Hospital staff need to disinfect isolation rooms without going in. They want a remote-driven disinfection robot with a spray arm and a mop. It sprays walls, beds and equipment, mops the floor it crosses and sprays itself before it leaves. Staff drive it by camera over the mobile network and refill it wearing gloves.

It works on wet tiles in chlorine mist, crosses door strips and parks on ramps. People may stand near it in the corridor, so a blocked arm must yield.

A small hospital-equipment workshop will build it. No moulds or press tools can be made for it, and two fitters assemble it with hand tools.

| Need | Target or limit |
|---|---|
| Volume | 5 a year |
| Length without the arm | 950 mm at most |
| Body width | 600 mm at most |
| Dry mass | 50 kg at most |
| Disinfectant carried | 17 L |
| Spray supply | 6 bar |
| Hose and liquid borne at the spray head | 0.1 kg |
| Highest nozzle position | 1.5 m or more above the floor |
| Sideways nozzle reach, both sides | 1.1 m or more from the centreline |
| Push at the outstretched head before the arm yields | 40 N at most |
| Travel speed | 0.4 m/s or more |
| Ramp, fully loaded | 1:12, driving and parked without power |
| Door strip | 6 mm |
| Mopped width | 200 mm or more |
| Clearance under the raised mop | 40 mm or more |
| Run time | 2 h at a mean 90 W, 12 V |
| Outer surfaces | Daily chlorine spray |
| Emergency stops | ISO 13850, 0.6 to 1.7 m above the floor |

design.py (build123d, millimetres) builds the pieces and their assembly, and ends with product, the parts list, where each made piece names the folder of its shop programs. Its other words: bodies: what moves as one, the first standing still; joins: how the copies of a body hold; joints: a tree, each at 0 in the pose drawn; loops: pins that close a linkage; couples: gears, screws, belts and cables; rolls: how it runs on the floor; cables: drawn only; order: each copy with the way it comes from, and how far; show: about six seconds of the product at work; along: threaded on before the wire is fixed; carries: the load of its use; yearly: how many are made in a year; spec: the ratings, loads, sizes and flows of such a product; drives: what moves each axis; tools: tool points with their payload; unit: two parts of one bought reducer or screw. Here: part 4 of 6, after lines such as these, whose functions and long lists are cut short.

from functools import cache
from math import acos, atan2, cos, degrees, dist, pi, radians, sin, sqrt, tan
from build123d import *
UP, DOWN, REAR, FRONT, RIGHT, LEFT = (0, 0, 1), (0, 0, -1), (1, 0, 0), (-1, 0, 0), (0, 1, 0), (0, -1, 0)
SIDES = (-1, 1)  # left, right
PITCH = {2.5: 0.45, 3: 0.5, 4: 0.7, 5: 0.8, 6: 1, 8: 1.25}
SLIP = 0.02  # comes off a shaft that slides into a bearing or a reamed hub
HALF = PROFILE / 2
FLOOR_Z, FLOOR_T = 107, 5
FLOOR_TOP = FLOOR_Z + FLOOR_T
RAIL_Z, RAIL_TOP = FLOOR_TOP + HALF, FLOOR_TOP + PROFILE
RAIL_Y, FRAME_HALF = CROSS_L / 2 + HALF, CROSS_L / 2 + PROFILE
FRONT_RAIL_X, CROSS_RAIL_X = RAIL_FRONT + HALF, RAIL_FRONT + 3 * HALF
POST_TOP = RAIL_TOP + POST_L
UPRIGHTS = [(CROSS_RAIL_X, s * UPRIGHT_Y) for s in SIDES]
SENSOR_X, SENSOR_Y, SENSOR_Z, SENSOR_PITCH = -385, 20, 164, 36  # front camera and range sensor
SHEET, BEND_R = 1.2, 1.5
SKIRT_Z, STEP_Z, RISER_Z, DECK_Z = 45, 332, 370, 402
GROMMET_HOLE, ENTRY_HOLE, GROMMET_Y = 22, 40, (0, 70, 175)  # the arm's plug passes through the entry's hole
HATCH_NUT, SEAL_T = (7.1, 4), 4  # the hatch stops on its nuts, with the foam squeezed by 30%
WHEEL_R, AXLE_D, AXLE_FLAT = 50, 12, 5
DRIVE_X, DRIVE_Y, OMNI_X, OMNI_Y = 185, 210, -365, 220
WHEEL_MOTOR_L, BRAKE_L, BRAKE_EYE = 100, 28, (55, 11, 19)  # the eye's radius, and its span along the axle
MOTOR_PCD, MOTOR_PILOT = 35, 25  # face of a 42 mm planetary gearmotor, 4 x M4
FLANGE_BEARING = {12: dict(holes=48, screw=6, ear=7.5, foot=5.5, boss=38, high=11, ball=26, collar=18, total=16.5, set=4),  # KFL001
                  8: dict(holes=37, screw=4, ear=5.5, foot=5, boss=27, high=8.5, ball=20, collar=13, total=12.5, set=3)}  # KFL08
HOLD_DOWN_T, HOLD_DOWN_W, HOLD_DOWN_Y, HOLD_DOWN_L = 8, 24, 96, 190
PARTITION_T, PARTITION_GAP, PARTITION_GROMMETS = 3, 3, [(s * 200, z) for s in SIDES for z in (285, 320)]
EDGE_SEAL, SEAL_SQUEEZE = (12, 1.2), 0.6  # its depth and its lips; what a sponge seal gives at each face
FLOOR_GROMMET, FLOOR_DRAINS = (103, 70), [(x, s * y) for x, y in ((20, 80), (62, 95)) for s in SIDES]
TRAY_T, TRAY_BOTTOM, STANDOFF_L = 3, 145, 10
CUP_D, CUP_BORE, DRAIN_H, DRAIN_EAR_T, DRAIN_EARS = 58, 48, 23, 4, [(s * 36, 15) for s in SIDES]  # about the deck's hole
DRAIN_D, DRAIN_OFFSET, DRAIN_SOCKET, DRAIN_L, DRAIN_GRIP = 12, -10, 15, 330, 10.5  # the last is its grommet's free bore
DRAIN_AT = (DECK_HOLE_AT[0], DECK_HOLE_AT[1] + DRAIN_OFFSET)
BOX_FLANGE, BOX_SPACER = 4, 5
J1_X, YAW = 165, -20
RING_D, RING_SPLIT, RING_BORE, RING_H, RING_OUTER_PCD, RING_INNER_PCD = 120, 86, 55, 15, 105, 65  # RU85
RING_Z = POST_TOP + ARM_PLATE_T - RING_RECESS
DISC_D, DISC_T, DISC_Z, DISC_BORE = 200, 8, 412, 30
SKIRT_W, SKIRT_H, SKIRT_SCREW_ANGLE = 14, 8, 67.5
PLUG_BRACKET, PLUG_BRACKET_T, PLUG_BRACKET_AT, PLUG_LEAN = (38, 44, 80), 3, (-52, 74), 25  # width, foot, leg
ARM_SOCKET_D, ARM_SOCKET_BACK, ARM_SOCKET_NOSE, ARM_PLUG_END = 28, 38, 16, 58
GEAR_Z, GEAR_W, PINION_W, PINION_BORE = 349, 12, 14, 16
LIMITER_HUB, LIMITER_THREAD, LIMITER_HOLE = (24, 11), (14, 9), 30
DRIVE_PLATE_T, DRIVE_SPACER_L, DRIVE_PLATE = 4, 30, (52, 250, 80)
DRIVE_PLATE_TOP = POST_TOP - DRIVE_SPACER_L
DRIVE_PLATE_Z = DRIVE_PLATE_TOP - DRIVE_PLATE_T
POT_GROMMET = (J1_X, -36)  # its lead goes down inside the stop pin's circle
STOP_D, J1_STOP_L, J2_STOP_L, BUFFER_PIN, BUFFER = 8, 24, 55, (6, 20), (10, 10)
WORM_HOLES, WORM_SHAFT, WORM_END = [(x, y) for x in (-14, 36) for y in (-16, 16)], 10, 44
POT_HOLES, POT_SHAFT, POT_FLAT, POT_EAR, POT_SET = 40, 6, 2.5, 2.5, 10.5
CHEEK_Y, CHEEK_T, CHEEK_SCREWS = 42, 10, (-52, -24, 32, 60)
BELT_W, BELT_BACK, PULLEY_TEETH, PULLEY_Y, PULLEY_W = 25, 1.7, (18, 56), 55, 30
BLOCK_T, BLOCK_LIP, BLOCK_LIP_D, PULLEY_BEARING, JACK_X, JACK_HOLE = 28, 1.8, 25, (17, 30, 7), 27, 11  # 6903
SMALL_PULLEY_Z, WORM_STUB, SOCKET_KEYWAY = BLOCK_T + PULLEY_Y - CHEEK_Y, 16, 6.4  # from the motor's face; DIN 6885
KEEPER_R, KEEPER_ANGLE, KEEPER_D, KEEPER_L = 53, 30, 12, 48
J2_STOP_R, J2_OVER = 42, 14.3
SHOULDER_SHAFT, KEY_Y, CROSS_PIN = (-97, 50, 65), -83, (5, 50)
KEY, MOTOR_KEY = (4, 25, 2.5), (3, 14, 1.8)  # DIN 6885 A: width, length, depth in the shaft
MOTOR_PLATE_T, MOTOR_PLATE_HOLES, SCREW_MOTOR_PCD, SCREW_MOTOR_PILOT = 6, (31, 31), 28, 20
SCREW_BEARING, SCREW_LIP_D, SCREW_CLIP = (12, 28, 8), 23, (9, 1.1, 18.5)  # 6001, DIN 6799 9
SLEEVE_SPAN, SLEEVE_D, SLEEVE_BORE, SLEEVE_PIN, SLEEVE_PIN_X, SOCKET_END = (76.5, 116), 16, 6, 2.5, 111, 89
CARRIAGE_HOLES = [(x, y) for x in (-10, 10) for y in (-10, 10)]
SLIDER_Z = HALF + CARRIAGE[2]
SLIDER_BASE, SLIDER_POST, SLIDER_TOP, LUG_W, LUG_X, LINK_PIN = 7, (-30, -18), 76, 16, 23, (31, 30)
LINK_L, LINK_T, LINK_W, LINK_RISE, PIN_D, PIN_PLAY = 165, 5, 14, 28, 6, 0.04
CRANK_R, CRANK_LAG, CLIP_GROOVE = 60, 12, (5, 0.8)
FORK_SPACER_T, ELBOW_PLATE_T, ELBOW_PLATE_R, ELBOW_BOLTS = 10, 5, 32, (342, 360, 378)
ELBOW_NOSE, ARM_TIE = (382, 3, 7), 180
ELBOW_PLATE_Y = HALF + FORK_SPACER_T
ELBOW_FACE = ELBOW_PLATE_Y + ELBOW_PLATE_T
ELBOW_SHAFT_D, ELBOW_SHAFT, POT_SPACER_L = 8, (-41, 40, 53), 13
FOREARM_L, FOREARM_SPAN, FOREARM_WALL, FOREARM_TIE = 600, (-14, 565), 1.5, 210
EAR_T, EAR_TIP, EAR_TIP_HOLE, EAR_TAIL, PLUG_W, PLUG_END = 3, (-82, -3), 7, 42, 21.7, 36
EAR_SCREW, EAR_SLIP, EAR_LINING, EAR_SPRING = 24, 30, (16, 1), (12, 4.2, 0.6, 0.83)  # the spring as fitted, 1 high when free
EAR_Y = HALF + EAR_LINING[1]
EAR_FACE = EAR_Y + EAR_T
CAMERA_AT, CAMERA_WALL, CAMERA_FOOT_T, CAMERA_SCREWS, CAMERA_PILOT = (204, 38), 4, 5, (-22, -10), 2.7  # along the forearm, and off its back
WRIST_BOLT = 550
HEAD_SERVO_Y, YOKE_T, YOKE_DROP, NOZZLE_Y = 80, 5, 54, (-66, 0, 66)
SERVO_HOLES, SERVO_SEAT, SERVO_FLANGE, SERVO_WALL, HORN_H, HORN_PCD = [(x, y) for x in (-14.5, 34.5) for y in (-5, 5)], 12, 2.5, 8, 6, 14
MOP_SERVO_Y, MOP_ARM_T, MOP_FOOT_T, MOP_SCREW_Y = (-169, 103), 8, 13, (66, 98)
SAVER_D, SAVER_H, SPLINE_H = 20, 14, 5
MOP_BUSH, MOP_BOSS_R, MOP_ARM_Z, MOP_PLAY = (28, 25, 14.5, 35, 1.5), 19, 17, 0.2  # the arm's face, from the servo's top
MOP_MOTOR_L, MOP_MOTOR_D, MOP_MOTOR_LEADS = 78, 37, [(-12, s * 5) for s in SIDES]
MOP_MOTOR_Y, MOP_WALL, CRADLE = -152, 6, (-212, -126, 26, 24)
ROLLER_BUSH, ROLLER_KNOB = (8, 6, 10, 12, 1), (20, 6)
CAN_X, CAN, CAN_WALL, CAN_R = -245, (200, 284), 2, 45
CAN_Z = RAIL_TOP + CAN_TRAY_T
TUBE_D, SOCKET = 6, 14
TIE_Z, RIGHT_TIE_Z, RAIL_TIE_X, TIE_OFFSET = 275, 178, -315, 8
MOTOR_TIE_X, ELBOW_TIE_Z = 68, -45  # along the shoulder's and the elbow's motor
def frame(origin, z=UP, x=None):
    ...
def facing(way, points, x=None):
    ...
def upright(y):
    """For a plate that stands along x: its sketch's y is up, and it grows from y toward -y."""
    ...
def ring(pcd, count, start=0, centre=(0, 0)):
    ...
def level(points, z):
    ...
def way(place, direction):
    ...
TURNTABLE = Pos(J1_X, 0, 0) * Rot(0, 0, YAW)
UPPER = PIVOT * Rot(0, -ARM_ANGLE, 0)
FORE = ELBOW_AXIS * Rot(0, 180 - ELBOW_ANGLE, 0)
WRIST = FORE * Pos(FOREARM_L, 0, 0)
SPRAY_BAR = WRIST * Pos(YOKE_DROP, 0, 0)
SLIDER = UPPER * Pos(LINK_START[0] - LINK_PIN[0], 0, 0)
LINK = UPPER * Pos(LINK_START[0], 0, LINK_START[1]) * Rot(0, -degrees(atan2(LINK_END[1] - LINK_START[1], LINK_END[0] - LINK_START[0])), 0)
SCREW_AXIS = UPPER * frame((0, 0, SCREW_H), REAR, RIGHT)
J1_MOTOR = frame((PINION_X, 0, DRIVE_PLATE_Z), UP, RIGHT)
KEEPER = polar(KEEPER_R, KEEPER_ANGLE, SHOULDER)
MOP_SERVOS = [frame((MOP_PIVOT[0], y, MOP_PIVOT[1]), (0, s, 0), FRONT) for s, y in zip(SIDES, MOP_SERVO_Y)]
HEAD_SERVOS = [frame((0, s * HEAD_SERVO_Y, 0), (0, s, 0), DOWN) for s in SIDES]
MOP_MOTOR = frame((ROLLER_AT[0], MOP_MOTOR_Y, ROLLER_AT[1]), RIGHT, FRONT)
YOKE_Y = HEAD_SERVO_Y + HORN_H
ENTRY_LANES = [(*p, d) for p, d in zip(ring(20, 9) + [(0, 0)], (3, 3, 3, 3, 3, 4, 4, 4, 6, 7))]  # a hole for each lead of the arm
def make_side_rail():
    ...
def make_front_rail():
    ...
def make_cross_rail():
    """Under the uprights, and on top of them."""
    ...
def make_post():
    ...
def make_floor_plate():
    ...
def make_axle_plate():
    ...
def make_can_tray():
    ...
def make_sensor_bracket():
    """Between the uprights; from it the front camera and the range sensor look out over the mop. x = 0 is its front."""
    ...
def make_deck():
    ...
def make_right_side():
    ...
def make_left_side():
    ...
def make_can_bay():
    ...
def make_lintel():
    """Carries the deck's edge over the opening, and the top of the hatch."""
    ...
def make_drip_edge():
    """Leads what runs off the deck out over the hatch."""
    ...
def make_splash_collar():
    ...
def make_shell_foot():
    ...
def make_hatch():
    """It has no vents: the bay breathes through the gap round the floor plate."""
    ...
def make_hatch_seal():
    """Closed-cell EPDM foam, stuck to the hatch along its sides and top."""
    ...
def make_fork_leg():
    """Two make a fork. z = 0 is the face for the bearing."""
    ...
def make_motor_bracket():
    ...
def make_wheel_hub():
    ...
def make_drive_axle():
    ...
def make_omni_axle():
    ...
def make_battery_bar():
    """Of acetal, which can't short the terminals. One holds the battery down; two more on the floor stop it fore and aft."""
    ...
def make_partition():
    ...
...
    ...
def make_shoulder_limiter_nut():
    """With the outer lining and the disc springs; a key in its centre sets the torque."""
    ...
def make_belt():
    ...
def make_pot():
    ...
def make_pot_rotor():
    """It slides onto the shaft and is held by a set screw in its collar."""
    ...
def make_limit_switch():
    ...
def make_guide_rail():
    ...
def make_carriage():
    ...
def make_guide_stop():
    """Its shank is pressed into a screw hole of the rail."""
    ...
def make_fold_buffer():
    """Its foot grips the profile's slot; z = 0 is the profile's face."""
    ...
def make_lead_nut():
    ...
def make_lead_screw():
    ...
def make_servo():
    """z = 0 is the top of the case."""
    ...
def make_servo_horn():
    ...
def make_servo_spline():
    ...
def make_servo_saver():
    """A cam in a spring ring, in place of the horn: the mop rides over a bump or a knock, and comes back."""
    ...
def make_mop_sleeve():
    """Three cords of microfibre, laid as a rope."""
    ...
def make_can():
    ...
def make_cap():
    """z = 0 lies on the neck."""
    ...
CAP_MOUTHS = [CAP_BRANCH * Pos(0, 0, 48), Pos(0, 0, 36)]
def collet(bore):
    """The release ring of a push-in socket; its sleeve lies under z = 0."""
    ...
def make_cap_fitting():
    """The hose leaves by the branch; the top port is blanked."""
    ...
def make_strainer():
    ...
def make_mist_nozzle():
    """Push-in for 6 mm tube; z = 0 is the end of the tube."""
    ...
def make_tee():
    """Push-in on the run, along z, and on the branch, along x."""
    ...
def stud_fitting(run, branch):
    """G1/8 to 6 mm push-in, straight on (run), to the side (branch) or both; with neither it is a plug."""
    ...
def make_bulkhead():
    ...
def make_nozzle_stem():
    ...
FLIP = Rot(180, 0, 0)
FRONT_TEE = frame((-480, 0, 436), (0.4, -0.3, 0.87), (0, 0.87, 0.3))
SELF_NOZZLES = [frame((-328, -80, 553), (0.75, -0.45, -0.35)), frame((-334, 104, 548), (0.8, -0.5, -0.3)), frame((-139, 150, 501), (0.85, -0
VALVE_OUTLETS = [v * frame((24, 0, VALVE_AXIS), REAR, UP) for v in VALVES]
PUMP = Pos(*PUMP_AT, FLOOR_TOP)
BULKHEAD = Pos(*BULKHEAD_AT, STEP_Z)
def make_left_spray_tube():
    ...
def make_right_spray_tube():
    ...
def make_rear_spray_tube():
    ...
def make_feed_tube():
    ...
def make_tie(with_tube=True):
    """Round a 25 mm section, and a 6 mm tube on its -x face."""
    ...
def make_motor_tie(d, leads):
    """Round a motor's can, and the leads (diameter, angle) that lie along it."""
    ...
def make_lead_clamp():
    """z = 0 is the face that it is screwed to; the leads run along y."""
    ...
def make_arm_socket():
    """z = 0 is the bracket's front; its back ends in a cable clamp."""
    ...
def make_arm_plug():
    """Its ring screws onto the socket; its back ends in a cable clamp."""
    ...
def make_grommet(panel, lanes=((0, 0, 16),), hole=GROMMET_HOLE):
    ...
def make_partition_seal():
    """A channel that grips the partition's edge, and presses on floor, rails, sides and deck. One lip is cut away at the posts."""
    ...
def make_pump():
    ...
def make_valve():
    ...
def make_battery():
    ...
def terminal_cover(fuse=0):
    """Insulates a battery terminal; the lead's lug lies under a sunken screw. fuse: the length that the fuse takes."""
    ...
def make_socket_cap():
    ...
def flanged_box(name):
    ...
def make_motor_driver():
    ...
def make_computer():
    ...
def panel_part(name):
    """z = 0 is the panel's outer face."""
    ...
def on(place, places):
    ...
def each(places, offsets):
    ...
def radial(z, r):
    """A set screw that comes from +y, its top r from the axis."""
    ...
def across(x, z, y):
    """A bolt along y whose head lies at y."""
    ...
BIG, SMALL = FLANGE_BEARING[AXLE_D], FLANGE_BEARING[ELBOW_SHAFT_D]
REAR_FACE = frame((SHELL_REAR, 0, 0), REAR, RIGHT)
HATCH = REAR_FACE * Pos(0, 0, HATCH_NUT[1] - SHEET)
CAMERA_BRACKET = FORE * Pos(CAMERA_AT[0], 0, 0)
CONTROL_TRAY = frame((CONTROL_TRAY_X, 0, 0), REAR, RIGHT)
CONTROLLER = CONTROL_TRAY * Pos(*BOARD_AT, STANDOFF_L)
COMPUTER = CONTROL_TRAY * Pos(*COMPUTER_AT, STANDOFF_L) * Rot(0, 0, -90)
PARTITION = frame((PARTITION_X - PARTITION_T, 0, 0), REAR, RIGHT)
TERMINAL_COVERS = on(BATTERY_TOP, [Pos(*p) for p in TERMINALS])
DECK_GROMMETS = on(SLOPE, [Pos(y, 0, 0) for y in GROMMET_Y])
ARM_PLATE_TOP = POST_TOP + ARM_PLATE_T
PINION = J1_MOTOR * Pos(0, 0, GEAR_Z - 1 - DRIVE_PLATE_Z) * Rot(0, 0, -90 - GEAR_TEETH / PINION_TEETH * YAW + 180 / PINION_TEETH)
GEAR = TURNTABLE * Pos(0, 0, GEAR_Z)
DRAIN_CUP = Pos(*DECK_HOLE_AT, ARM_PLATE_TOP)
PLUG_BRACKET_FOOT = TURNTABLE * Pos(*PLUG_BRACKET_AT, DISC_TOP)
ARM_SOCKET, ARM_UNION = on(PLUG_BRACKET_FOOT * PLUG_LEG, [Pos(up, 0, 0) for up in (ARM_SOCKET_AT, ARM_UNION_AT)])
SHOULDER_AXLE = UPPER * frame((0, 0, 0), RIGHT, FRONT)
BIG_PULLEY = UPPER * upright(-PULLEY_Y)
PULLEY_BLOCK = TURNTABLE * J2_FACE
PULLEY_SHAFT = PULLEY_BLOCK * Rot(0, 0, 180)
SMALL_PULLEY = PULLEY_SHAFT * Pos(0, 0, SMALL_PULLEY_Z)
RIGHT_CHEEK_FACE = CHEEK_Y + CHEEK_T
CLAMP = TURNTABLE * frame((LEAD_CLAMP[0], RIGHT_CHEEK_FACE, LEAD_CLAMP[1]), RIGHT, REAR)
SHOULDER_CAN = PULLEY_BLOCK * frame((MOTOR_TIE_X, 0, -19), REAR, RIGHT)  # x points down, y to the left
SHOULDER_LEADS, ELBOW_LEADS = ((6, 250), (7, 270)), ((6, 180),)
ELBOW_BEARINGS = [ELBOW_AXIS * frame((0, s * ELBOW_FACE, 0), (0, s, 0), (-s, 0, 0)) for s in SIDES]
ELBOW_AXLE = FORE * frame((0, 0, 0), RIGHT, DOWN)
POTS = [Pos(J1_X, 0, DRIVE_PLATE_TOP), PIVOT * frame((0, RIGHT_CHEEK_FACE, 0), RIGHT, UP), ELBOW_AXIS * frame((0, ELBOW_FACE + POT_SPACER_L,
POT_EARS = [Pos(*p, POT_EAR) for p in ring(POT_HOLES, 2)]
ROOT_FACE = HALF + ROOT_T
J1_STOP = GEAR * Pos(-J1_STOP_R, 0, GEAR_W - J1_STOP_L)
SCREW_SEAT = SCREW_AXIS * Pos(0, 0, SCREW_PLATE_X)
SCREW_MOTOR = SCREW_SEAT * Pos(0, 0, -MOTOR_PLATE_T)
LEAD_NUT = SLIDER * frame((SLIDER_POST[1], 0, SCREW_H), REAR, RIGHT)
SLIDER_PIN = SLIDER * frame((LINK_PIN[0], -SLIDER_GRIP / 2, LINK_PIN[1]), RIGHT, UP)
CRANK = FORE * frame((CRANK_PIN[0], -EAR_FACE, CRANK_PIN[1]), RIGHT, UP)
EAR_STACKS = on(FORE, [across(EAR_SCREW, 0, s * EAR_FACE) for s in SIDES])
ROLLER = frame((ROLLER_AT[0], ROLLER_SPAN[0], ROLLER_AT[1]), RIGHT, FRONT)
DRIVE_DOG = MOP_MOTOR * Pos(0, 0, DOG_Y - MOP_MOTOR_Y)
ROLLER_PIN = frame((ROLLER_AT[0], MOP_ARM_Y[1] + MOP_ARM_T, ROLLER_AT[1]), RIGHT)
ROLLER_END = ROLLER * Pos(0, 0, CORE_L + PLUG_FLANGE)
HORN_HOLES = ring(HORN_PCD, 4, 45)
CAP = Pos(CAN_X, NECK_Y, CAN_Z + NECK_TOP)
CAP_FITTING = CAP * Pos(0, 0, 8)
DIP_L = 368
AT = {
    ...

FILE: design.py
    "Slider screw": on(SLIDER, [Pos(*p, SLIDER_Z + SLIDER_BASE) for p in CARRIAGE_HOLES]),
    "Lead nut screw": on(LEAD_NUT, [Pos(*p, 3.5) for p in ring(16, 2, 90)]),
    "Elbow link": on(LINK, [upright(-LUG_W / 2 - 0.2), upright(LUG_W / 2 + 0.2 + LINK_T)]),
    "Pin clip": [SLIDER_PIN * Pos(0, 0, SLIDER_GRIP + 0.05), CRANK * Pos(0, 0, CRANK_GRIP + 0.05)],
    "Elbow spacer": on(UPPER, [upright(-HALF), upright(ELBOW_PLATE_Y)]),
    "Elbow bolt": on(UPPER, [across(x, 0, -ELBOW_FACE) for x in ELBOW_BOLTS]),
    "Elbow nut": on(UPPER, [across(x, 0, ELBOW_FACE) for x in ELBOW_BOLTS]),
    "Elbow bearing": ELBOW_BEARINGS,
    "Elbow set screw": each(ELBOW_BEARINGS, [radial(collar_screw_z(ELBOW_SHAFT_D), (ELBOW_SHAFT_D - SLIP) / 2 + 3)]),
    "Elbow bearing screw": each(ELBOW_BEARINGS, [Pos(*p, SMALL["foot"]) for p in ring(SMALL["holes"], 2)]),
    "Pot spacer": on(POTS[2], [Pos(*p, -POT_SPACER_L) for p in ring(POT_HOLES, 2)]),
    "Elbow pot screw": on(POTS[2], POT_EARS),
    # forearm and head
    "Elbow ear": on(FORE, [upright(-EAR_Y), upright(EAR_FACE)]),
    "Ear shim": on(FORE, [across(0, 0, s * HALF) for s in SIDES]),
    "Ear lining": each(EAR_STACKS, [Pos(0, 0, HALF - EAR_FACE), Pos()]),
    "Ear washer": each(EAR_STACKS, [Pos(0, 0, EAR_LINING[1])]),
    "Ear spring": each(EAR_STACKS, [Pos(0, 0, 2 * EAR_LINING[1])]),
    "Ear screw": each(EAR_STACKS, [Pos(0, 0, 2 * EAR_LINING[1] + EAR_SPRING[3])]),
    "Camera bracket screw": on(CAMERA_BRACKET, [across(x, 0, HALF + CAMERA_FOOT_T) for x in CAMERA_SCREWS]),
    "Cable tie": [Pos(*UPRIGHTS[0], TIE_Z), FORE * frame((FOREARM_TIE, 0, 0), REAR, DOWN), UPPER * frame((ARM_TIE, 0, 0), FRONT, LEFT),
                  frame((RAIL_TIE_X, -RAIL_Y, RAIL_Z), FRONT, RIGHT)],
    "Servo": MOP_SERVOS + on(WRIST, HEAD_SERVOS),
    "Servo horn": on(WRIST, HEAD_SERVOS),
    "Servo screw": each(MOP_SERVOS, facing(DOWN, level(SERVO_HOLES, -SERVO_SEAT))) + each(on(WRIST, HEAD_SERVOS), facing(UP, level(SERVO_HOLES, SERVO_FLANGE - SERVO_SEAT))),
    "Yoke screw": each(on(WRIST, HEAD_SERVOS), [Pos(*p, HORN_H + YOKE_T) for p in HORN_HOLES]),
    "Yoke arm": on(WRIST, [frame((0, s * YOKE_Y, 0), (0, s, 0), REAR) for s in SIDES]),
    "Nozzle stem": on(SPRAY_BAR, NOZZLE_PORTS),
    "Port plug": on(SPRAY_BAR, END_PORTS),
    "Stud union": [VALVE_OUTLETS[1], SPRAY_BAR * INLET_PORT],
    # mop, can and self-spray
    "Mop block screw": facing(DOWN, [(FRONT_RAIL_X, s * y, FLOOR_Z - MOP_FOOT_T) for s in SIDES for y in MOP_SCREW_Y]),
    "Servo spline": MOP_SERVOS,
    "Servo saver": MOP_SERVOS,
    "Saver screw": each(MOP_SERVOS, [Pos(0, 0, SPLINE_H + 2)]),
    "Mop bush": each(MOP_SERVOS, [Pos(0, 0, MOP_ARM_Z - MOP_PLAY - MOP_BUSH[4]) * FLIP]),
    "Mop arm screw": each(MOP_SERVOS, [Pos(*p, MOP_ARM_Z + MOP_ARM_T) for p in HORN_HOLES]),
    "Mop motor screw": on(MOP_MOTOR, [Pos(*p, MOP_WALL) for p in ring(MOTOR_PCD, 4, 45)]),
    "Bulkhead union": [BULKHEAD, ARM_UNION],
    "Bulkhead nut": [BULKHEAD * Pos(0, 0, -SHEET) * FLIP, ARM_UNION * Pos(0, 0, -PLUG_BRACKET_T) * FLIP],
    "Mist nozzle": SELF_NOZZLES,
    "Nozzle collet": each(SELF_NOZZLES, [Pos(0, 0, -SOCKET) * FLIP]),
    "Nozzle ring": each(SELF_NOZZLES, [Pos(0, 0, 20)]),
    "Cap collet": on(CAP_FITTING, CAP_MOUTHS),
}

if __name__ == "__main__":
    assembly = Compound(children=[
        *[p * make_side_rail() for p in AT["Side rail"]],  # Side rail
        *[p * make_front_rail() for p in AT["Front rail"]],  # Front rail
        *[p * make_cross_rail() for p in AT["Cross rail"]],  # Cross rail
        *[p * make_post() for p in AT["Post"]],  # Post
        Pos(0, 0, FLOOR_Z) * make_floor_plate(),  # Floor plate-1
        Pos(0, 0, FLOOR_Z) * make_axle_plate(),  # Axle plate-1
        Pos(0, 0, RAIL_TOP) * make_can_tray(),  # Can tray-1
        *[p * button_screw(6, 40) for p in AT["Rail screw"]],  # Rail screw
        *[p * cap_screw(6, 45) for p in AT["Post screw"]],  # Post screw
        *[p * cap_screw(5, 12) for p in AT["Floor screw"]],  # Floor screw
        *[p * slot_nut(5) for p in AT["Rail slot nut"]],  # Rail slot nut
        *[p * slot_nut(5) for p in AT["Mop slot nut"]],  # Mop slot nut
        *[p * make_corner_bracket() for p in AT["Corner bracket"]],  # Corner bracket
        *[p * cap_screw(5, 10) for p in AT["Corner screw"]],  # Corner screw
        *[p * slot_nut(5) for p in AT["Corner slot nut"]],  # Corner slot nut
        *[p * slot_nut(5) for p in AT["Post slot nut"]],  # Post slot nut
        *[p * button_screw(5, 10) for p in AT["Panel screw"]],  # Panel screw
        *[p * button_screw(5, 8) for p in AT["Can tray screw"]],  # Can tray screw
        Pos(SENSOR_X, SENSOR_Y, RAIL_TOP) * make_sensor_bracket(),  # Sensor bracket-1
        *[p * slot_nut(5) for p in AT["Sensor slot nut"]],  # Sensor slot nut
        *[p * button_screw(5, 8) for p in AT["Sensor bracket screw"]],  # Sensor bracket screw
        *[p * panel_part("Range sensor") for p in AT["Range sensor"]],  # Range sensor

        Pos() * make_deck(),  # Deck-1
        Pos() * make_left_side(),  # Left side-1
        Pos() * make_right_side(),  # Right side-1
        Pos() * make_can_bay(),  # Can bay-1
        Pos(J1_X, 0, DECK_Z) * make_splash_collar(),  # Splash collar-1
        REAR_FACE * make_lintel(),  # Lintel-1
        Pos() * make_drip_edge(),  # Drip edge-1
        *[p * make_shell_foot() for p in AT["Shell foot"]],  # Shell foot
        *[p * nut(5) for p in AT["Shell nut"]],  # Shell nut
        *[p * cap_screw(5, 16) for p in AT["Shell screw"]],  # Shell screw
        HATCH * make_hatch(),  # Hatch-1
        HATCH * Pos(0, 0, -SEAL_T) * make_hatch_seal(),  # Hatch seal-1
        *[p * bush(HATCH_NUT[0], 4, HATCH_NUT[1]) for p in AT["Hatch nut"]],  # Hatch nut
        *[p * button_screw(4, 6) for p in AT["Hatch screw"]],  # Hatch screw
        *[p * panel_part("Stop button") for p in AT["Stop button"]],  # Stop button
        *[p * panel_part("Main switch") for p in AT["Main switch"]],  # Main switch
        *[p * panel_part("Charge socket") for p in AT["Charge socket"]],  # Charge socket
        AT["Charge socket"][0] * make_socket_cap(),  # Socket cap-1
        *[p * panel_part("Camera") for p in AT["Camera"]],  # Camera
        *[p * panel_part("Antenna") for p in AT["Antenna"]],  # Antenna
        *[p * panel_part("Reset button") for p in AT["Reset button"]],  # Reset button
        *[p * panel_part("Brake release") for p in AT["Brake release"]],  # Brake release
        *[p * nut(16) for p in AT["Panel nut M16"]],  # Panel nut M16
        *[p * nut(22) for p in AT["Panel nut M22"]],  # Panel nut M22
        DECK_GROMMETS[0] * make_grommet(SHEET, tuple(ENTRY_LANES), ENTRY_HOLE),  # Cable entry-1
        DECK_GROMMETS[1] * make_grommet(SHEET, ((0, 0, 8),)),  # Suction grommet-1
        DECK_GROMMETS[2] * make_grommet(SHEET, ((0, 0, TUBE_D),)),  # Hose grommet-1
        *[p * make_grommet(PARTITION_T) for p in AT["Partition grommet"]],  # Partition grommet
        Pos(*FLOOR_GROMMET, FLOOR_TOP) * make_grommet(FLOOR_T),  # Floor grommet-1
        Pos(*DRAIN_AT, FLOOR_TOP) * make_grommet(FLOOR_T, ((0, 0, DRAIN_GRIP),)),  # Drain grommet-1

        *[p * make_fork_leg() for p in AT["Fork leg"]],  # Fork leg
        *[p * hex_bolt(5, 16) for p in AT["Fork screw"]],  # Fork screw
        *[p * cap_screw(5, 16) for p in AT["Motor bracket screw"]],  # Motor bracket screw
        *[p * nut(5, 1.5) for p in AT["Fork nut"]],  # Fork nut
        *[p * bearing_housing(AXLE_D) for p in AT["Flange bearing"]],  # Flange bearing
        *[p * bearing_insert(AXLE_D) for p in AT["Bearing insert"]],  # Bearing insert
        *[p * set_screw(4, 4) for p in AT["Bearing set screw"]],  # Bearing set screw
        *[p * cap_screw(6, 16) for p in AT["Bearing screw"]],  # Bearing screw
        *[p * nut(6) for p in AT["Bearing nut"]],  # Bearing nut
        *[p * make_wheel_hub() for p in AT["Wheel hub"]],  # Wheel hub
        *[p * set_screw(5, 6) for p in AT["Hub set screw"]],  # Hub set screw
        *[p * make_drive_wheel() for p in AT["Drive wheel"]],  # Drive wheel
        *[p * cap_screw(4, 12) for p in AT["Drive wheel screw"]],  # Drive wheel screw
        *[p * make_drive_axle() for p in AT["Drive axle"]],  # Drive axle
        *[p * make_motor_bracket() for p in AT["Motor bracket"]],  # Motor bracket
        *[p * gearmotor(42, 42, 41, WHEEL_MOTOR_L, MOTOR_PILOT, MOTOR_PCD, 4, 8) for p in AT["Wheel motor"]],  # Wheel motor
        *[p * output_shaft(8, 20) for p in AT["Wheel motor"]],  # Wheel motor shaft
        *[p * make_wheel_brake() for p in AT["Wheel brake"]],  # Wheel brake
        *[p * button_screw(4, 10) for p in AT["Wheel motor screw"]],  # Wheel motor screw
        *[p * make_wheel_coupling() for p in AT["Wheel coupling"]],  # Wheel coupling
        *[p * set_screw(5, 6) for p in AT["Coupling set screw"]],  # Coupling set screw
        *[p * make_omni_axle() for p in AT["Omni axle"]],  # Omni axle
        *[p * make_omni_wheel() for p in AT["Omni wheel"]],  # Omni wheel
        *[p * make_omni_roller() for p in AT["Omni roller"]],  # Omni roller
        *[p * cap_screw(4, 25) for p in AT["Omni wheel screw"]],  # Omni wheel screw
        *[p * bush(16, 8.4, 1.6) for p in AT["Axle washer"]],  # Axle washer
        *[p * cap_screw(8, 16) for p in AT["Axle screw"]],  # Axle screw

        Pos(DRIVE_X, 0, FLOOR_TOP) * make_battery(),  # Battery-1
        *[p * make_battery_bar() for p in AT["Battery bar"]],  # Battery bar
        *[p * cap_screw(5, 16) for p in AT["Battery stop screw"]],  # Battery stop screw
        TERMINAL_COVERS[0] * terminal_cover(),  # Terminal boot-1
        TERMINAL_COVERS[1] * terminal_cover(30),  # Terminal fuse-1
        *[p * cap_screw(5, 10) for p in AT["Terminal screw"]],  # Terminal screw
        *[p * threaded_rod(5, HOLD_DOWN_L) for p in AT["Battery rod"]],  # Battery rod
        *[p * nut(5, 1.5) for p in AT["Battery nut"]],  # Battery nut
        PARTITION * make_partition(),  # Partition-1
        PARTITION * make_partition_seal(),  # Partition seal-1
        CONTROL_TRAY * make_control_tray(),  # Control tray-1
        Pos() * make_power_tray(),  # Power tray-1
        DRAIN_CUP * make_drain_cup(),  # Drain cup-1
        DRAIN_CUP * Pos(0, 0, DRAIN_H - SEAL_SQUEEZE) * bush(CUP_D, CUP_BORE, SEAL_T),  # Drain seal-1
        Pos(*DRAIN_AT, ARM_PLATE_TOP - DRAIN_L) * bush(DRAIN_D, DRAIN_D - 2, DRAIN_L),  # Drain pipe-1
        *[p * button_screw(4, 12) for p in AT["Drain cup screw"]],  # Drain cup screw
        CONTROLLER * make_controller_board(),  # Controller board-1
        COMPUTER * make_computer(),  # Computer-1
        *[p * make_motor_driver() for p in AT["Motor driver"]],  # Motor driver
        *[p * bush(4.2, 3, STANDOFF_L) for p in AT["Board standoff"]],  # Board standoff
        *[p * button_screw(3, 8) for p in AT["Board screw"]],  # Board screw
        *[p * bush(4.2, 2.5, STANDOFF_L) for p in AT["Computer standoff"]],  # Computer standoff
        *[p * button_screw(2.5, 6) for p in AT["Computer screw"]],  # Computer screw
        *[p * flanged_box("Servo converter") for p in AT["Servo converter"]],  # Servo converter
        *[p * flanged_box("Router") for p in AT["Router"]],  # Router
        *[p * flanged_box("Fuse box") for p in AT["Fuse box"]],  # Fuse box
        *[p * flanged_box("Stop relay") for p in AT["Stop relay"]],  # Stop relay
        *[p * bush(10, 4.3, BOX_SPACER) for p in AT["Box spacer"]],  # Box spacer
        *[p * cap_screw(4, 16) for p in AT["Floor box screw"]],  # Floor box screw
        *[p * cap_screw(4, 8) for p in AT["Box screw"]],  # Box screw
        PUMP * make_pump(),  # Pump-1
        *[p * cap_screw(4, 12) for p in AT["Pump screw"]],  # Pump screw
        *[p * make_valve() for p in AT["Valve"]],  # Valve
        *[p * cap_screw(4, 12) for p in AT["Valve screw"]],  # Valve screw
        *[p * stud_fitting(True, True) for p in AT["Stud tee"]],  # Stud tee
        *[p * stud_fitting(True, False) for p in AT["Stud union"]],  # Stud union

        Pos(0, 0, POST_TOP) * make_arm_plate(),  # Arm plate-1
        *[p * cap_screw(6, 25) for p in AT["Arm plate screw"]],  # Arm plate screw
        Pos(J1_X, 0, RING_Z) * make_ring_outer(),  # Slewing bearing outer ring-1
        TURNTABLE * Pos(0, 0, RING_Z) * make_ring_inner(),  # Slewing bearing inner ring-1
        *[p * cap_screw(5, 18) for p in AT["Ring screw"]],  # Ring screw
        GEAR * make_turntable_gear(),  # Turntable gear-1
        GEAR * make_pot_pin(),  # Pot pin-1
        *[p * cap_screw(5, 35) for p in AT["Gear screw"]],  # Gear screw
        Pos(0, 0, DRIVE_PLATE_Z) * make_drive_plate(),  # Drive plate-1
        Pos(*POT_GROMMET, DRIVE_PLATE_TOP) * make_grommet(DRIVE_PLATE_T),  # Pot grommet-1
        *[p * make_drive_spacer() for p in AT["Drive spacer"]],  # Drive spacer
        *[p * cap_screw(5, 40) for p in AT["Drive plate screw"]],  # Drive plate screw
        J1_MOTOR * make_worm_motor(),  # Turntable motor-1
        PINION * Pos(0, 0, DRIVE_PLATE_Z + 1 - GEAR_Z) * output_shaft(WORM_SHAFT, 30),  # Turntable motor shaft-1
        *[p * button_screw(4, 12) for p in AT["Turntable motor screw"]],  # Turntable motor screw
        PINION * make_pinion(),  # Pinion-1
        PINION * make_limiter_hub(),  # Torque limiter hub-1
        PINION * Pos(0, 0, PINION_W) * make_limiter_nut(),  # Torque limiter nut-1
        PINION * radial(-LIMITER_HUB[1] / 2, 4.5 + 6) * set_screw(5, 6),  # Pinion set screw-1
        J1_STOP * dowel(STOP_D, J1_STOP_L),  # Stop pin-1
        *[p * dowel(*BUFFER_PIN) for p in AT["Buffer pin"]],  # Buffer pin
        *[p * bush(BUFFER[0], BUFFER_PIN[0] - 0.3, BUFFER[1]) for p in AT["Buffer"]],  # Buffer
        *[p * make_limit_switch() for p in AT["Limit switch"]],  # Limit switch
        *[p * nut(8) for p in AT["Limit switch nut"]],  # Limit switch nut
        *[p * make_pot() for p in AT["Potentiometer"]],  # Potentiometer
        *[p * make_pot_rotor() for p in AT["Potentiometer rotor"]],  # Potentiometer rotor
        *[p * set_screw(3, 3) for p in AT["Pot set screw"]],  # Pot set screw
        *[p * button_screw(3, 8) for p in AT["Pot screw"]],  # Pot screw
        TURNTABLE * Pos(0, 0, RING_Z + RING_H) * make_turntable_hub(),  # Turntable hub-1
        TURNTABLE * Pos(0, 0, DISC_Z) * make_turntable_disc(),  # Turntable disc-1
        *[p * cap_screw(5, 45) for p in AT["Disc screw"]],  # Disc screw
        TURNTABLE * Pos(0, 0, DISC_Z - SKIRT_H) * make_turntable_skirt(),  # Turntable skirt-1
        *[p * button_screw(4, 16) for p in AT["Skirt screw"]],  # Skirt screw
        PLUG_BRACKET_FOOT * make_plug_bracket(),  # Plug bracket-1
        *[p * button_screw(4, 10) for p in AT["Plug bracket screw"]],  # Plug bracket screw
        ARM_SOCKET * make_arm_socket(),  # Arm socket-1
        ARM_SOCKET * Pos(0, 0, -PLUG_BRACKET_T) * FLIP * nut(ARM_SOCKET_D),  # Arm socket nut-1
        ARM_SOCKET * make_arm_plug(),  # Arm plug-1

        TURNTABLE * upright(-CHEEK_Y) * make_left_cheek(),  # Left cheek-1
        TURNTABLE * upright(RIGHT_CHEEK_FACE) * make_right_cheek(),  # Right cheek-1
        *[p * cap_screw(5, 20) for p in AT["Cheek screw"]],  # Cheek screw
        CLAMP * make_lead_clamp(),  # Lead clamp-1
        CLAMP * Pos(0, 0, 2) * button_screw(3, 8),  # Lead clamp screw-1
        PULLEY_BLOCK * make_worm_motor(),  # Shoulder motor-1
        PULLEY_SHAFT * make_keyed_shaft(),  # Shoulder motor shaft-1
        SHOULDER_CAN * make_motor_tie(36, SHOULDER_LEADS),  # Shoulder motor tie-1
        PULLEY_SHAFT * frame((0, WORM_SHAFT / 2 - MOTOR_KEY[2], WORM_STUB / 2), RIGHT, UP) * parallel_key(MOTOR_KEY),  # Motor key-1
        *[p * bush(9, 4.3, 0.8) for p in AT["Shoulder motor washer"]],  # Shoulder motor washer
        *[p * cap_screw(4, 45) for p in AT["Shoulder motor screw"]],  # Shoulder motor screw
        PULLEY_BLOCK * make_pulley_block(),  # Pulley block-1
        *[p * inner_ring(PULLEY_BEARING) for p in AT["Pulley bearing inner ring"]],  # Pulley bearing inner ring
        *[p * outer_ring(PULLEY_BEARING) for p in AT["Pulley bearing outer ring"]],  # Pulley bearing outer ring
        PULLEY_SHAFT * make_pulley_shaft(),  # Pulley shaft-1
        PULLEY_BLOCK * Pos(JACK_X, 0, BLOCK_T + CHEEK_T - BUFFER_PIN[1]) * dowel(*BUFFER_PIN),  # Jack pin-1
        PULLEY_BLOCK * frame((JACK_X + BUFFER_PIN[0] / 2 + 12, 0, BLOCK_T - 5), REAR) * set_screw(5, 12),  # Jack screw-1
        SMALL_PULLEY * pulley(PULLEY_TEETH[0]),  # Small pulley-1
        SMALL_PULLEY * frame(((AXLE_D - SLIP) / 2 + 5, 0, PULLEY_W / 2), REAR) * set_screw(3, 5),  # Small pulley set screw-1
        BIG_PULLEY * pulley(PULLEY_TEETH[1]),  # Large pulley-1
        BIG_PULLEY * make_shoulder_limiter_hub(),  # Shoulder limiter hub-1
        BIG_PULLEY * make_shoulder_limiter_nut(),  # Shoulder limiter nut-1
        BIG_PULLEY * frame(((AXLE_D - SLIP) / 2 + 20, 0, SLIP_SET_Z), REAR) * set_screw(5, 20),  # Limiter set screw-1
        TURNTABLE * upright((BELT_W - PULLEY_W) / 2 - PULLEY_Y) * make_belt(),  # Shoulder belt-1
        TURNTABLE * upright(-RIGHT_CHEEK_FACE) * Pos(*KEEPER) * make_belt_keeper(),  # Belt keeper-1
        TURNTABLE * upright(-RIGHT_CHEEK_FACE - KEEPER_L) * Pos(*KEEPER) * cap_screw(5, 55),  # Keeper screw-1
        SHOULDER_AXLE * make_shoulder_shaft(),  # Shoulder shaft-1
        *[p * parallel_key(KEY) for p in AT["Key"]],  # Key
        SHOULDER_AXLE * make_shoulder_hub(),  # Shoulder hub-1
        UPPER * Pos(0, 0, -CROSS_PIN[1] / 2) * spring_pin(*CROSS_PIN),  # Cross pin-1
        UPPER * frame((-J2_STOP_R, -ROOT_FACE, 0), RIGHT) * dowel(STOP_D, J2_STOP_L),  # Shoulder stop pin-1
        *[p * make_root_plate() for p in AT["Root plate"]],  # Root plate
        *[p * cap_screw(5, 40) for p in AT["Root bolt"]],  # Root bolt
        *[p * nut(5) for p in AT["Root nut"]],  # Root nut

        UPPER * make_upper_arm(),  # Upper arm-1
        UPPER * FLIP * Pos(0, 0, HALF) * make_fold_buffer(),  # Fold buffer-1
        UPPER * make_screw_plate(),  # Screw plate-1
        *[p * cap_screw(5, 40) for p in AT["Screw plate bolt"]],  # Screw plate bolt
        *[p * nut(5) for p in AT["Screw plate nut"]],  # Screw plate nut
        SCREW_SEAT * inner_ring(SCREW_BEARING),  # Screw bearing inner ring-1
        SCREW_SEAT * outer_ring(SCREW_BEARING),  # Screw bearing outer ring-1
        SCREW_SEAT * Pos(0, 0, -SCREW_CLIP[1]) * Rot(0, 0, -90) * clip(*SCREW_CLIP),  # Screw clip-1
        SCREW_MOTOR * make_motor_plate(),  # Motor plate-1
        *[p * cap_screw(3, 14) for p in AT["Motor plate screw"]],  # Motor plate screw
        SCREW_MOTOR * Rot(0, 0, 45) * gearmotor(36, 26, 35, 76, SCREW_MOTOR_PILOT - 0.1, SCREW_MOTOR_PCD, 3, SLEEVE_BORE),  # Elbow motor-1
        SCREW_MOTOR * output_shaft(SLEEVE_BORE, 16, 2),  # Elbow motor shaft-1
        SCREW_MOTOR * Pos(0, 0, ELBOW_TIE_Z) * make_motor_tie(35, ELBOW_LEADS),  # Elbow motor tie-1
        *[p * sunk_screw(3, 12) for p in AT["Elbow motor screw"]],  # Elbow motor screw
        SCREW_AXIS * make_screw_coupling(),  # Screw coupling-1
        SCREW_AXIS * radial(SLEEVE_PIN_X, -SLEEVE_D / 2) * spring_pin(SLEEVE_PIN, SLEEVE_D),  # Coupling pin-1
        SCREW_AXIS * make_lead_screw(),  # Lead screw-1
        LEAD_NUT * make_lead_nut(),  # Lead nut-1
        *[p * cap_screw(3, 10) for p in AT["Lead nut screw"]],  # Lead nut screw
        UPPER * Pos(0, 0, HALF) * make_guide_rail(),  # Guide rail-1
        SLIDER * Pos(0, 0, HALF) * make_carriage(),  # Guide carriage-1
        *[p * cap_screw(3, 10) for p in AT["Guide screw"]],  # Guide screw
        *[p * slot_nut(3) for p in AT["Guide slot nut"]],  # Guide slot nut
        *[p * make_guide_stop() for p in AT["Guide stop"]],  # Guide stop
        SLIDER * make_slider(),  # Slider-1
        *[p * cap_screw(3, 10) for p in AT["Slider screw"]],  # Slider screw

        *[p * make_elbow_link() for p in AT["Elbow link"]],  # Elbow link
        LINK * frame((LINK_L, -LUG_W / 2, 0), RIGHT) * make_link_spacer(),  # Link spacer-1
        SLIDER_PIN * make_slider_pin(),  # Slider pin-1
        CRANK * make_crank_pin(),  # Crank pin-1
        *[p * clip(CLIP_GROOVE[0], 0.7, 11) for p in AT["Pin clip"]],  # Pin clip
        *[p * make_elbow_spacer() for p in AT["Elbow spacer"]],  # Elbow spacer
        UPPER * upright(-ELBOW_PLATE_Y) * make_left_elbow_plate(),  # Left elbow plate-1
        UPPER * upright(ELBOW_FACE) * make_right_elbow_plate(),  # Right elbow plate-1
        *[p * cap_screw(5, 65) for p in AT["Elbow bolt"]],  # Elbow bolt
        *[p * nut(5, 1.5) for p in AT["Elbow nut"]],  # Elbow nut
        *[p * bearing_housing(ELBOW_SHAFT_D) for p in AT["Elbow bearing"]],  # Elbow bearing
        *[p * bearing_insert(ELBOW_SHAFT_D) for p in AT["Elbow bearing"]],  # Elbow bearing insert
        *[p * set_screw(3, 3) for p in AT["Elbow set screw"]],  # Elbow set screw
        *[p * cap_screw(4, 10) for p in AT["Elbow bearing screw"]],  # Elbow bearing screw
        *[p * make_pot_spacer() for p in AT["Pot spacer"]],  # Pot spacer
        *[p * button_screw(3, 20) for p in AT["Elbow pot screw"]],  # Elbow pot screw
        ELBOW_AXLE * make_elbow_shaft(),  # Elbow shaft-1

        FORE * make_forearm(),  # Forearm-1
        FORE * upright(PLUG_W / 2) * make_elbow_plug(),  # Elbow plug-1
        ELBOW_AXLE * radial(0, ELBOW_SHAFT_D / 2 - 1 + 10) * set_screw(5, 10),  # Plug set screw-1
        *[p * make_elbow_ear() for p in AT["Elbow ear"]],  # Elbow ear
        *[p * bush(14, 8.2, EAR_LINING[1]) for p in AT["Ear shim"]],  # Ear shim
        *[p * bush(EAR_LINING[0], 4.3, EAR_LINING[1]) for p in AT["Ear lining"]],  # Ear lining
        *[p * bush(EAR_LINING[0], 4.3, EAR_LINING[1]) for p in AT["Ear washer"]],  # Ear washer
        *[p * disc_spring(*EAR_SPRING) for p in AT["Ear spring"]],  # Ear spring
        *[p * button_screw(4, 16) for p in AT["Ear screw"]],  # Ear screw
        CAMERA_BRACKET * make_camera_bracket(),  # Camera bracket-1
        *[p * tapping_screw() for p in AT["Camera bracket screw"]],  # Camera bracket screw
        *[p * make_tie() for p in AT["Cable tie"]],  # Cable tie
        Pos(*UPRIGHTS[1], RIGHT_TIE_Z) * make_tie(False),  # Plain tie-1
        WRIST * make_wrist_bracket(),  # Wrist bracket-1
        FORE * across(WRIST_BOLT, 0, -HALF) * button_screw(4, 35),  # Wrist bolt-1
        FORE * across(WRIST_BOLT, 0, HALF) * nut(4, 1.8),  # Wrist nut-1
        *[p * make_servo() for p in AT["Servo"]],  # Servo
        *[p * make_servo_horn() for p in AT["Servo horn"]],  # Servo horn
        *[p * tapping_screw() for p in AT["Servo screw"]],  # Servo screw
        SPRAY_BAR * make_manifold(),  # Manifold-1
        *[p * make_yoke_arm() for p in AT["Yoke arm"]],  # Yoke arm
        *[p * cap_screw(3, 8) for p in AT["Yoke screw"]],  # Yoke screw
        *[p * make_nozzle_stem() for p in AT["Nozzle stem"]],  # Nozzle stem
        *[p * stud_fitting(False, False) for p in AT["Port plug"]],  # Port plug

        Pos() * make_left_servo_block(),  # Left servo block-1
        Pos() * make_right_servo_block(),  # Right servo block-1
        *[p * cap_screw(5, 25) for p in AT["Mop block screw"]],  # Mop block screw
        *[p * make_servo_spline() for p in AT["Servo spline"]],  # Servo spline
        *[p * make_servo_saver() for p in AT["Servo saver"]],  # Servo saver
        *[p * cap_screw(3, 8) for p in AT["Saver screw"]],  # Saver screw
        *[p * bush(*MOP_BUSH) for p in AT["Mop bush"]],  # Mop bush
        Pos() * make_left_mop_arm(),  # Left mop arm-1
        Pos() * make_right_mop_arm(),  # Right mop arm-1
        *[p * button_screw(3, 16) for p in AT["Mop arm screw"]],  # Mop arm screw
        MOP_MOTOR * make_mop_motor(),  # Mop motor-1
        MOP_MOTOR * Pos(0, 0, -MOP_MOTOR_L) * make_motor_boot(),  # Motor boot-1
        MOP_MOTOR * Rot(0, 0, 180) * output_shaft(8, 20),  # Mop motor shaft-1
        *[p * button_screw(4, 12) for p in AT["Mop motor screw"]],  # Mop motor screw
        ROLLER * make_roller_core(),  # Roller core-1
        ROLLER * make_mop_sleeve(),  # Mop sleeve-1
        ROLLER * make_drive_plug(),  # Drive plug-1
        DRIVE_DOG * make_drive_dog(),  # Drive dog-1
        DRIVE_DOG * Rot(0, 0, 180) * radial(6, 3.5 + 5) * set_screw(4, 5),  # Roller set screw-1
        ROLLER * Pos(0, 0, CORE_L) * make_idle_plug(),  # Idle plug-1
        ROLLER_END * FLIP * bush(*ROLLER_BUSH),  # Roller bush-1
        ROLLER_PIN * insert(8, MOP_ARM_T),  # Roller pin insert-1
        ROLLER_PIN * make_roller_pin(),  # Roller pin-1

        Pos(CAN_X, 0, CAN_Z) * make_can(),  # Can-1
        CAP * make_cap(),  # Cap-1
        CAP_FITTING * make_cap_fitting(),  # Cap fitting-1
        *[p * collet(8) for p in AT["Cap collet"]],  # Cap collet
        CAP * Pos(0, 0, SOCKET - DIP_L) * bush(8, 5, DIP_L),  # Dip tube-1
        CAP * Pos(0, 0, SOCKET - DIP_L) * make_strainer(),  # Strainer-1
        *[p * make_bulkhead() for p in AT["Bulkhead union"]],  # Bulkhead union
        *[p * nut(12) for p in AT["Bulkhead nut"]],  # Bulkhead nut
        Pos() * make_feed_tube(),  # Feed tube-1
        FRONT_TEE * make_tee(),  # Front tee-1
        Pos() * make_left_spray_tube(),  # Left spray tube-1
        Pos() * make_right_spray_tube(),  # Right spray tube-1
        Pos() * make_rear_spray_tube(),  # Rear spray tube-1
        *[p * make_mist_nozzle() for p in AT["Mist nozzle"]],  # Mist nozzle
        *[p * collet(TUBE_D) for p in AT["Nozzle collet"]],  # Nozzle collet
        *[p * bush(13, 8, 3) for p in AT["Nozzle ring"]],  # Nozzle ring
    ])

# ---------------------------------------------------------------- the product

ALU, EXTRUDED, BENDING_ALU, STAINLESS, FREE_STAINLESS = "aluminium 6061-T6", "aluminium 6063-T6", "aluminium 5052-H32", "stainless steel 304", "stainless steel 303"
HARDENED = "stainless steel 420"
STEEL, SILVER, BLACK, DARK, PLASTIC, RUBBER = "stainless steel", "aluminium", "#1d1e21 anodised", "#4c4a48 anodised", "black plastic", "black rubber"
WHITE, COLLET, ORANGE = "white plastic", "#3a3fb0 plastic", "#e8704f plastic"


def thread(d, start, end, male=False, pitch=None):
    return {"male": male, "d": d, "pitch": pitch or PITCH[d], "from": list(start), "to": list(end)}


def tapped(d, points, start, end):
    return [thread(d, (x, y, start), (x, y, end)) for x, y in points]


def pipe(size, start, end, male=False):
    return thread(size[0], start, end, male, size[1])


def made(name, material, finish):
    return {name: {"folder": name.lower().replace(" ", "_"), "material": material, "finish": finish}}


def bought(name, finish, material, grams, threads=(), **more):
    return {"bought": name, "finish": finish, "material": material, "grams": grams, **({"threads": list(threads)} if threads else {}), **more}


def copies(name, *numbers):
    """The numbered copies of a piece, or all of them."""
    return [f"{name}-{k}" for k in numbers or range(1, len(AT.get(name, [0])) + 1)]


def every(*names):
    return [copy for name in names for copy in copies(name)]


def share(name, k, of):
    """The k-th of so many equal shares of a piece's copies."""
    count = len(AT[name]) // of
    return copies(name)[k * count:(k + 1) * count]


def put(what, side=UP, travel=40, place=Pos()):
    return [{"put": [what] if isinstance(what, str) else what, "from": way(place, side), "travel": travel}]


def fit(what, travel=30, side=UP):
    """Screws, nuts and the like, each along its own axis: one step for each direction."""
    steps = {}
    for copy in copies(what) if isinstance(what, str) else what:
        name, _, k = copy.rpartition("-")
        steps.setdefault(tuple(round(v, 6) + 0 for v in way(AT[name][int(k) - 1], side)), []).append(copy)
    return [{"put": same, "from": side, "travel": travel} for side, same in steps.items()]


def group(name, *steps):
    return [{"group": name, "steps": [step for some in steps for step in some]}]


def laid(what, how="threaded"):
    return [{"put": [what], "in_place": how}]


def tube(d=TUBE_D, grams=6):
    """Proof against chlorine, and stiff enough to stand as it is formed warm."""
    return bought(f"semi-rigid PVDF tube {d} x {d - 2 - (d > 6)}, natural", "#dfe6d8 plastic", "PVC", grams, flexible=True)


def slot_nuts(d):
    return bought(f"slot nut M{d} with spring ball, for 25 mm profile", STEEL, STAINLESS, 5, [thread(d, (0, 0, -0.4), (0, 0, -6))])


def motor(name, pcd, screw, grams, finish="zinc steel"):
    return {"": bought(name, finish, "mild steel S235", grams[0], tapped(screw, ring(pcd, 4, 45), 0, -8)), " shaft": bought(name, STEEL, "stainless steel 420", grams[1])}


def worm_motor(name, grams):
    return {"": bought(name, "#2c2e33 paint", "aluminium A380", grams[0], tapped(4, WORM_HOLES, 0, -10)), " shaft": bought(name, STEEL, "stainless steel 420", grams[1])}


def flange_bearing(d, name, finish, grams):
    size, z = FLANGE_BEARING[d], collar_screw_z(d)
    return (bought(name, finish, "zinc", grams[0]),
            bought(name, STEEL, "bearing steel 100Cr6", grams[1], [thread(size["set"], (0, size["collar"] / 2, z), (0, d / 2, z))]))


STANDARD = {
    "ISO7380 M6x40": ["Rail screw"], "ISO4762 M6x45": ["Post screw"], "ISO4762 M6x25": ["Arm plate screw"], "ISO4762 M6x16": ["Bearing screw"],
    "ROD M5x190": ["Battery rod"], "ISO4762 M5x10": ["Corner screw", "Terminal screw"], "ISO4762 M5x12": ["Floor screw"], "ISO4017 M5x16": ["Fork screw"],
    "ISO4762 M5x16": ["Motor bracket screw", "Shell screw", "Battery stop screw"], "ISO4762 M5x18": ["Ring screw"], "ISO4762 M5x20": ["Cheek screw"],
    "ISO4762 M5x25": ["Mop block screw"], "ISO4762 M5x35": ["Gear screw"], "ISO4762 M5x40": ["Root bolt", "Drive plate screw", "Screw plate bolt"], "ISO4762 M5x45": ["Disc screw"],
    "ISO4762 M5x55": ["Keeper screw"], "ISO4762 M5x65": ["Elbow bolt"],
    "ISO7380 M5x8": ["Can tray screw", "Sensor bracket screw"], "ISO7380 M5x10": ["Panel screw"],
    "ISO4762 M4x8": ["Box screw"], "ISO4762 M4x10": ["Elbow bearing screw"], "ISO4762 M4x12": ["Drive wheel screw", "Pump screw", "Valve screw"],
    "ISO4762 M4x16": ["Floor box screw"], "ISO4762 M4x25": ["Omni wheel screw"], "ISO4762 M4x45": ["Shoulder motor screw"],
    "ISO7380 M4x6": ["Hatch screw"], "ISO7380 M4x10": ["Wheel motor screw", "Plug bracket screw"], "ISO7380 M4x16": ["Skirt screw", "Ear screw"], "ISO7380 M4x35": ["Wrist bolt"],
    "ISO7380 M4x12": ["Turntable motor screw", "Drain cup screw", "Mop motor screw"],
    "ISO4762 M3x8": ["Yoke screw", "Saver screw"], "ISO4762 M3x10": ["Slider screw", "Lead nut screw", "Guide screw"], "ISO4762 M3x14": ["Motor plate screw"],
    "ISO7380 M3x8": ["Board screw", "Pot screw", "Lead clamp screw"], "ISO7380 M3x16": ["Mop arm screw"], "ISO7380 M3x20": ["Elbow pot screw"], "ISO10642 M3x12": ["Elbow motor screw"],
    "ISO7380 M2.5x6": ["Computer screw"], "TAPPING 3.5x9.5": ["Servo screw", "Camera bracket screw"],
    "ISO4026 M3x3": ["Elbow set screw", "Pot set screw"], "ISO4026 M3x5": ["Small pulley set screw"], "ISO4026 M4x4": ["Bearing set screw"],
    "ISO4026 M4x5": ["Roller set screw"], "ISO4026 M5x6": ["Hub set screw", "Coupling set screw", "Pinion set screw"],
    "ISO4026 M5x10": ["Plug set screw"], "ISO4026 M5x12": ["Jack screw"], "ISO4026 M5x20": ["Limiter set screw"],
    "ISO7040 M5": ["Fork nut", "Elbow nut", "Battery nut"], "ISO10511 M4": ["Wrist nut"], "ISO4032 M6": ["Bearing nut"],
    "ISO4032 M5": ["Shell nut", "Root nut", "Screw plate nut"], "ISO4035 M8x1": ["Limit switch nut"],
    "STANDOFF M3x10": ["Board standoff"], "STANDOFF M2.5x10": ["Computer standoff"],
    "DIN6799 5": ["Pin clip"], "DIN6799 9": ["Screw clip"], "ISO4762 M8x16": ["Axle screw"], "ISO7089 M8": ["Axle washer"], "ISO7089 M4": ["Shoulder motor washer"],
}
UNLOCKED = ("Board screw", "Computer screw", "Hatch screw", "Terminal screw", "Motor bracket screw", "Elbow bolt", "Wrist bolt")  # the last three have nylon-insert nuts
LOCKS = {"ISO4762": " with nylon patch", "ISO7380": " with nylon patch", "ISO10642": " with nylon patch", "ISO4026": " with thread lock", "ROD": " with nylon patch"}  # liquid thread lock would crack the battery's case
BLACK_HEADS = ("Axle screw", "Axle washer", "Elbow bolt", "Elbow bearing screw", "Corner screw", "Yoke screw", "Shoulder motor screw", "Shoulder motor washer", "Disc screw")
MADE = {
    (EXTRUDED, SILVER): ["Side rail", "Front rail", "Cross rail", "Post", "Upper arm", "Forearm", "Roller core"],
    (STAINLESS, STEEL): ["Deck", "Left side", "Right side", "Can bay", "Splash collar", "Lintel", "Drip edge", "Shell foot", "Hatch", "Can tray"],
    (BENDING_ALU, SILVER): ["Fork leg", "Motor bracket", "Control tray", "Power tray"],
    (BENDING_ALU, BLACK): ["Plug bracket"],
    (BENDING_ALU, DARK): ["Sensor bracket"],
    (ALU, SILVER): ["Floor plate", "Axle plate", "Wheel hub", "Drive plate", "Drive spacer", "Belt keeper", "Shoulder hub", "Screw plate", "Motor plate", "Link spacer",
                    "Elbow spacer", "Left elbow plate", "Right elbow plate", "Pot spacer", "Elbow plug", "Elbow ear", "Drive plug", "Idle plug", "Turntable gear"],
    (ALU, BLACK): ["Arm plate", "Turntable hub", "Turntable disc", "Turntable skirt", "Left cheek", "Pulley block", "Slider", "Elbow link"],
    (ALU, DARK): ["Right cheek", "Root plate"],
    (FREE_STAINLESS, STEEL): ["Drive axle", "Omni axle", "Pinion", "Pot pin", "Screw coupling", "Slider pin", "Crank pin", "Pulley shaft", "Drive dog", "Roller pin"],
    (HARDENED, STEEL): ["Shoulder shaft", "Elbow shaft"],
    ("PA12", WHITE): ["Left servo block", "Right servo block", "Left mop arm", "Right mop arm"],
    ("PA12", "#8d908c plastic"): ["Wrist bracket"],
    ("PA12", PLASTIC): ["Drain cup", "Camera bracket"],
    ("PA12", ORANGE): ["Yoke arm"],
    ("PVC", ORANGE): ["Manifold"],
    ("PP", WHITE): ["Partition"],
    ("acetal (POM)", PLASTIC): ["Battery bar"],
    ("foam", RUBBER): ["Hatch seal"],
    ("FR4", "green"): ["Controller board"],
}
WHEEL_MOTOR = "planetary gear motor 42 mm, 12 V 40 W, 30:1, 95 rpm, 2.5 N m, IP65 throughout, with encoder, suppression and a power-off brake of 0.1 N m, 3 W, with hand release"
MOTORS = {
    "Wheel motor": motor(WHEEL_MOTOR, MOTOR_PCD, 4, (660, 11)),
    "Elbow motor": motor("planetary gear motor 36 mm, 12 V 40 W, 14:1, 640 rpm, 0.42 N m at 3.3 A, IP65, with suppression", SCREW_MOTOR_PCD, 3, (280, 6), "#3a3a3c paint"),
    "Mop motor": motor("planetary gear motor 42 mm, 12 V 15 W, 51:1, 100 rpm, 1 N m, with a sealed gearbox and suppression", MOTOR_PCD, 4, (380, 11)),
    "Turntable motor": worm_motor("worm gear motor 12 V 10 W, 60:1, 22 rpm, 1.2 N m, self-locking, IP65, with suppression", (480, 24)),
    "Shoulder motor": worm_motor("worm gear motor 12 V 25 W, 370:1, 11 rpm, 7 N m at 3 A, self-locking, keyed shaft, IP65, with suppression", (520, 15)),
}
PANEL = {"Stop button": ("emergency stop button, 22 mm mushroom, 2 NC, IP67", "red plastic", "PA6", 45), "Main switch": ("battery main switch, 22 mm, 12 V 50 A, IP67", PLASTIC, "PA6", 50),
         "Charge socket": ("charge socket GX16, 2 poles, 5 A, with a blocking diode", STEEL, "zinc", 15), "Camera": ("USB camera, 5 V 1 W, wide angle, IP67", PLASTIC, "PA6", 30),
         "Antenna": ("4G puck antenna", PLASTIC, "PA6", 40), "Reset button": ("push button, 16 mm, 1 NO, IP67", "blue plastic", "PA6", 12),
         "Range sensor": ("ultrasonic range sensor, 22 mm, 5 V, 0.03 to 4 m, analogue output, IP67", PLASTIC, "PA6", 20),
         "Brake release": ("over-centre release lever with Bowden cable and a switch, 22 mm, IP67", "yellow plastic", "PA6-GF30", 110)}
RU85, OMNI, SERVO = "crossed roller slewing bearing RU85, sealed", "omni wheel 100 mm, double row, 30 kg", "waterproof servo 35 kg cm, 6 V, with potentiometer"
POT, GUIDE, LEAD, NOZZLE = "contactless Hall potentiometer, hollow shaft with set-screw collar, 5 V, 360 degrees without stops, IP67", "profile rail MGN12H, 200 long", "lead screw Tr8x2, one end cross-drilled, with bronze flange nut", "push-in mist nozzle, 6 mm tube, 0.5 mm, anti-drip"
CAP_ELBOW = "push-in elbow G1/4 for 8 mm tube, with check valve"
DIAPHRAGM_PUMP = "diaphragm pump 12 V 36 W, 2 L/min, with a bypass valve set to 6 bar, a pressure switch at 7.5 bar and rubber feet"

PIECES = {
    **{name: {"bought": size + LOCKS.get(size.split()[0], "") * (name not in UNLOCKED), "material": STAINLESS, "finish": "blackened steel" if name in BLACK_HEADS else STEEL}
       for size, names in STANDARD.items() for name in names},
    "Hatch nut": {"bought": "STANDOFF M4x4", "material": HARDENED, "finish": STEEL},  # hard enough to clinch in stainless sheet
    "Roller pin insert": {"bought": "INSERT M8x8"},
    **{f"{name} bearing {side} ring": {"bought": f"BEARING {size}", "material": HARDENED, "finish": STEEL} for name, size in (("Screw", 6001), ("Pulley", 6903)) for side in ("inner", "outer")},
    **{name: bought(f"hardened dowel pin ISO 8734 {d} x {length}", STEEL, HARDENED, grams)  # magnetic, so the limit switches see the stop pins
       for name, d, length, grams in (("Stop pin", STOP_D, J1_STOP_L, 9), ("Shoulder stop pin", STOP_D, J2_STOP_L, 21), ("Buffer pin", *BUFFER_PIN, 4), ("Jack pin", *BUFFER_PIN, 4))},
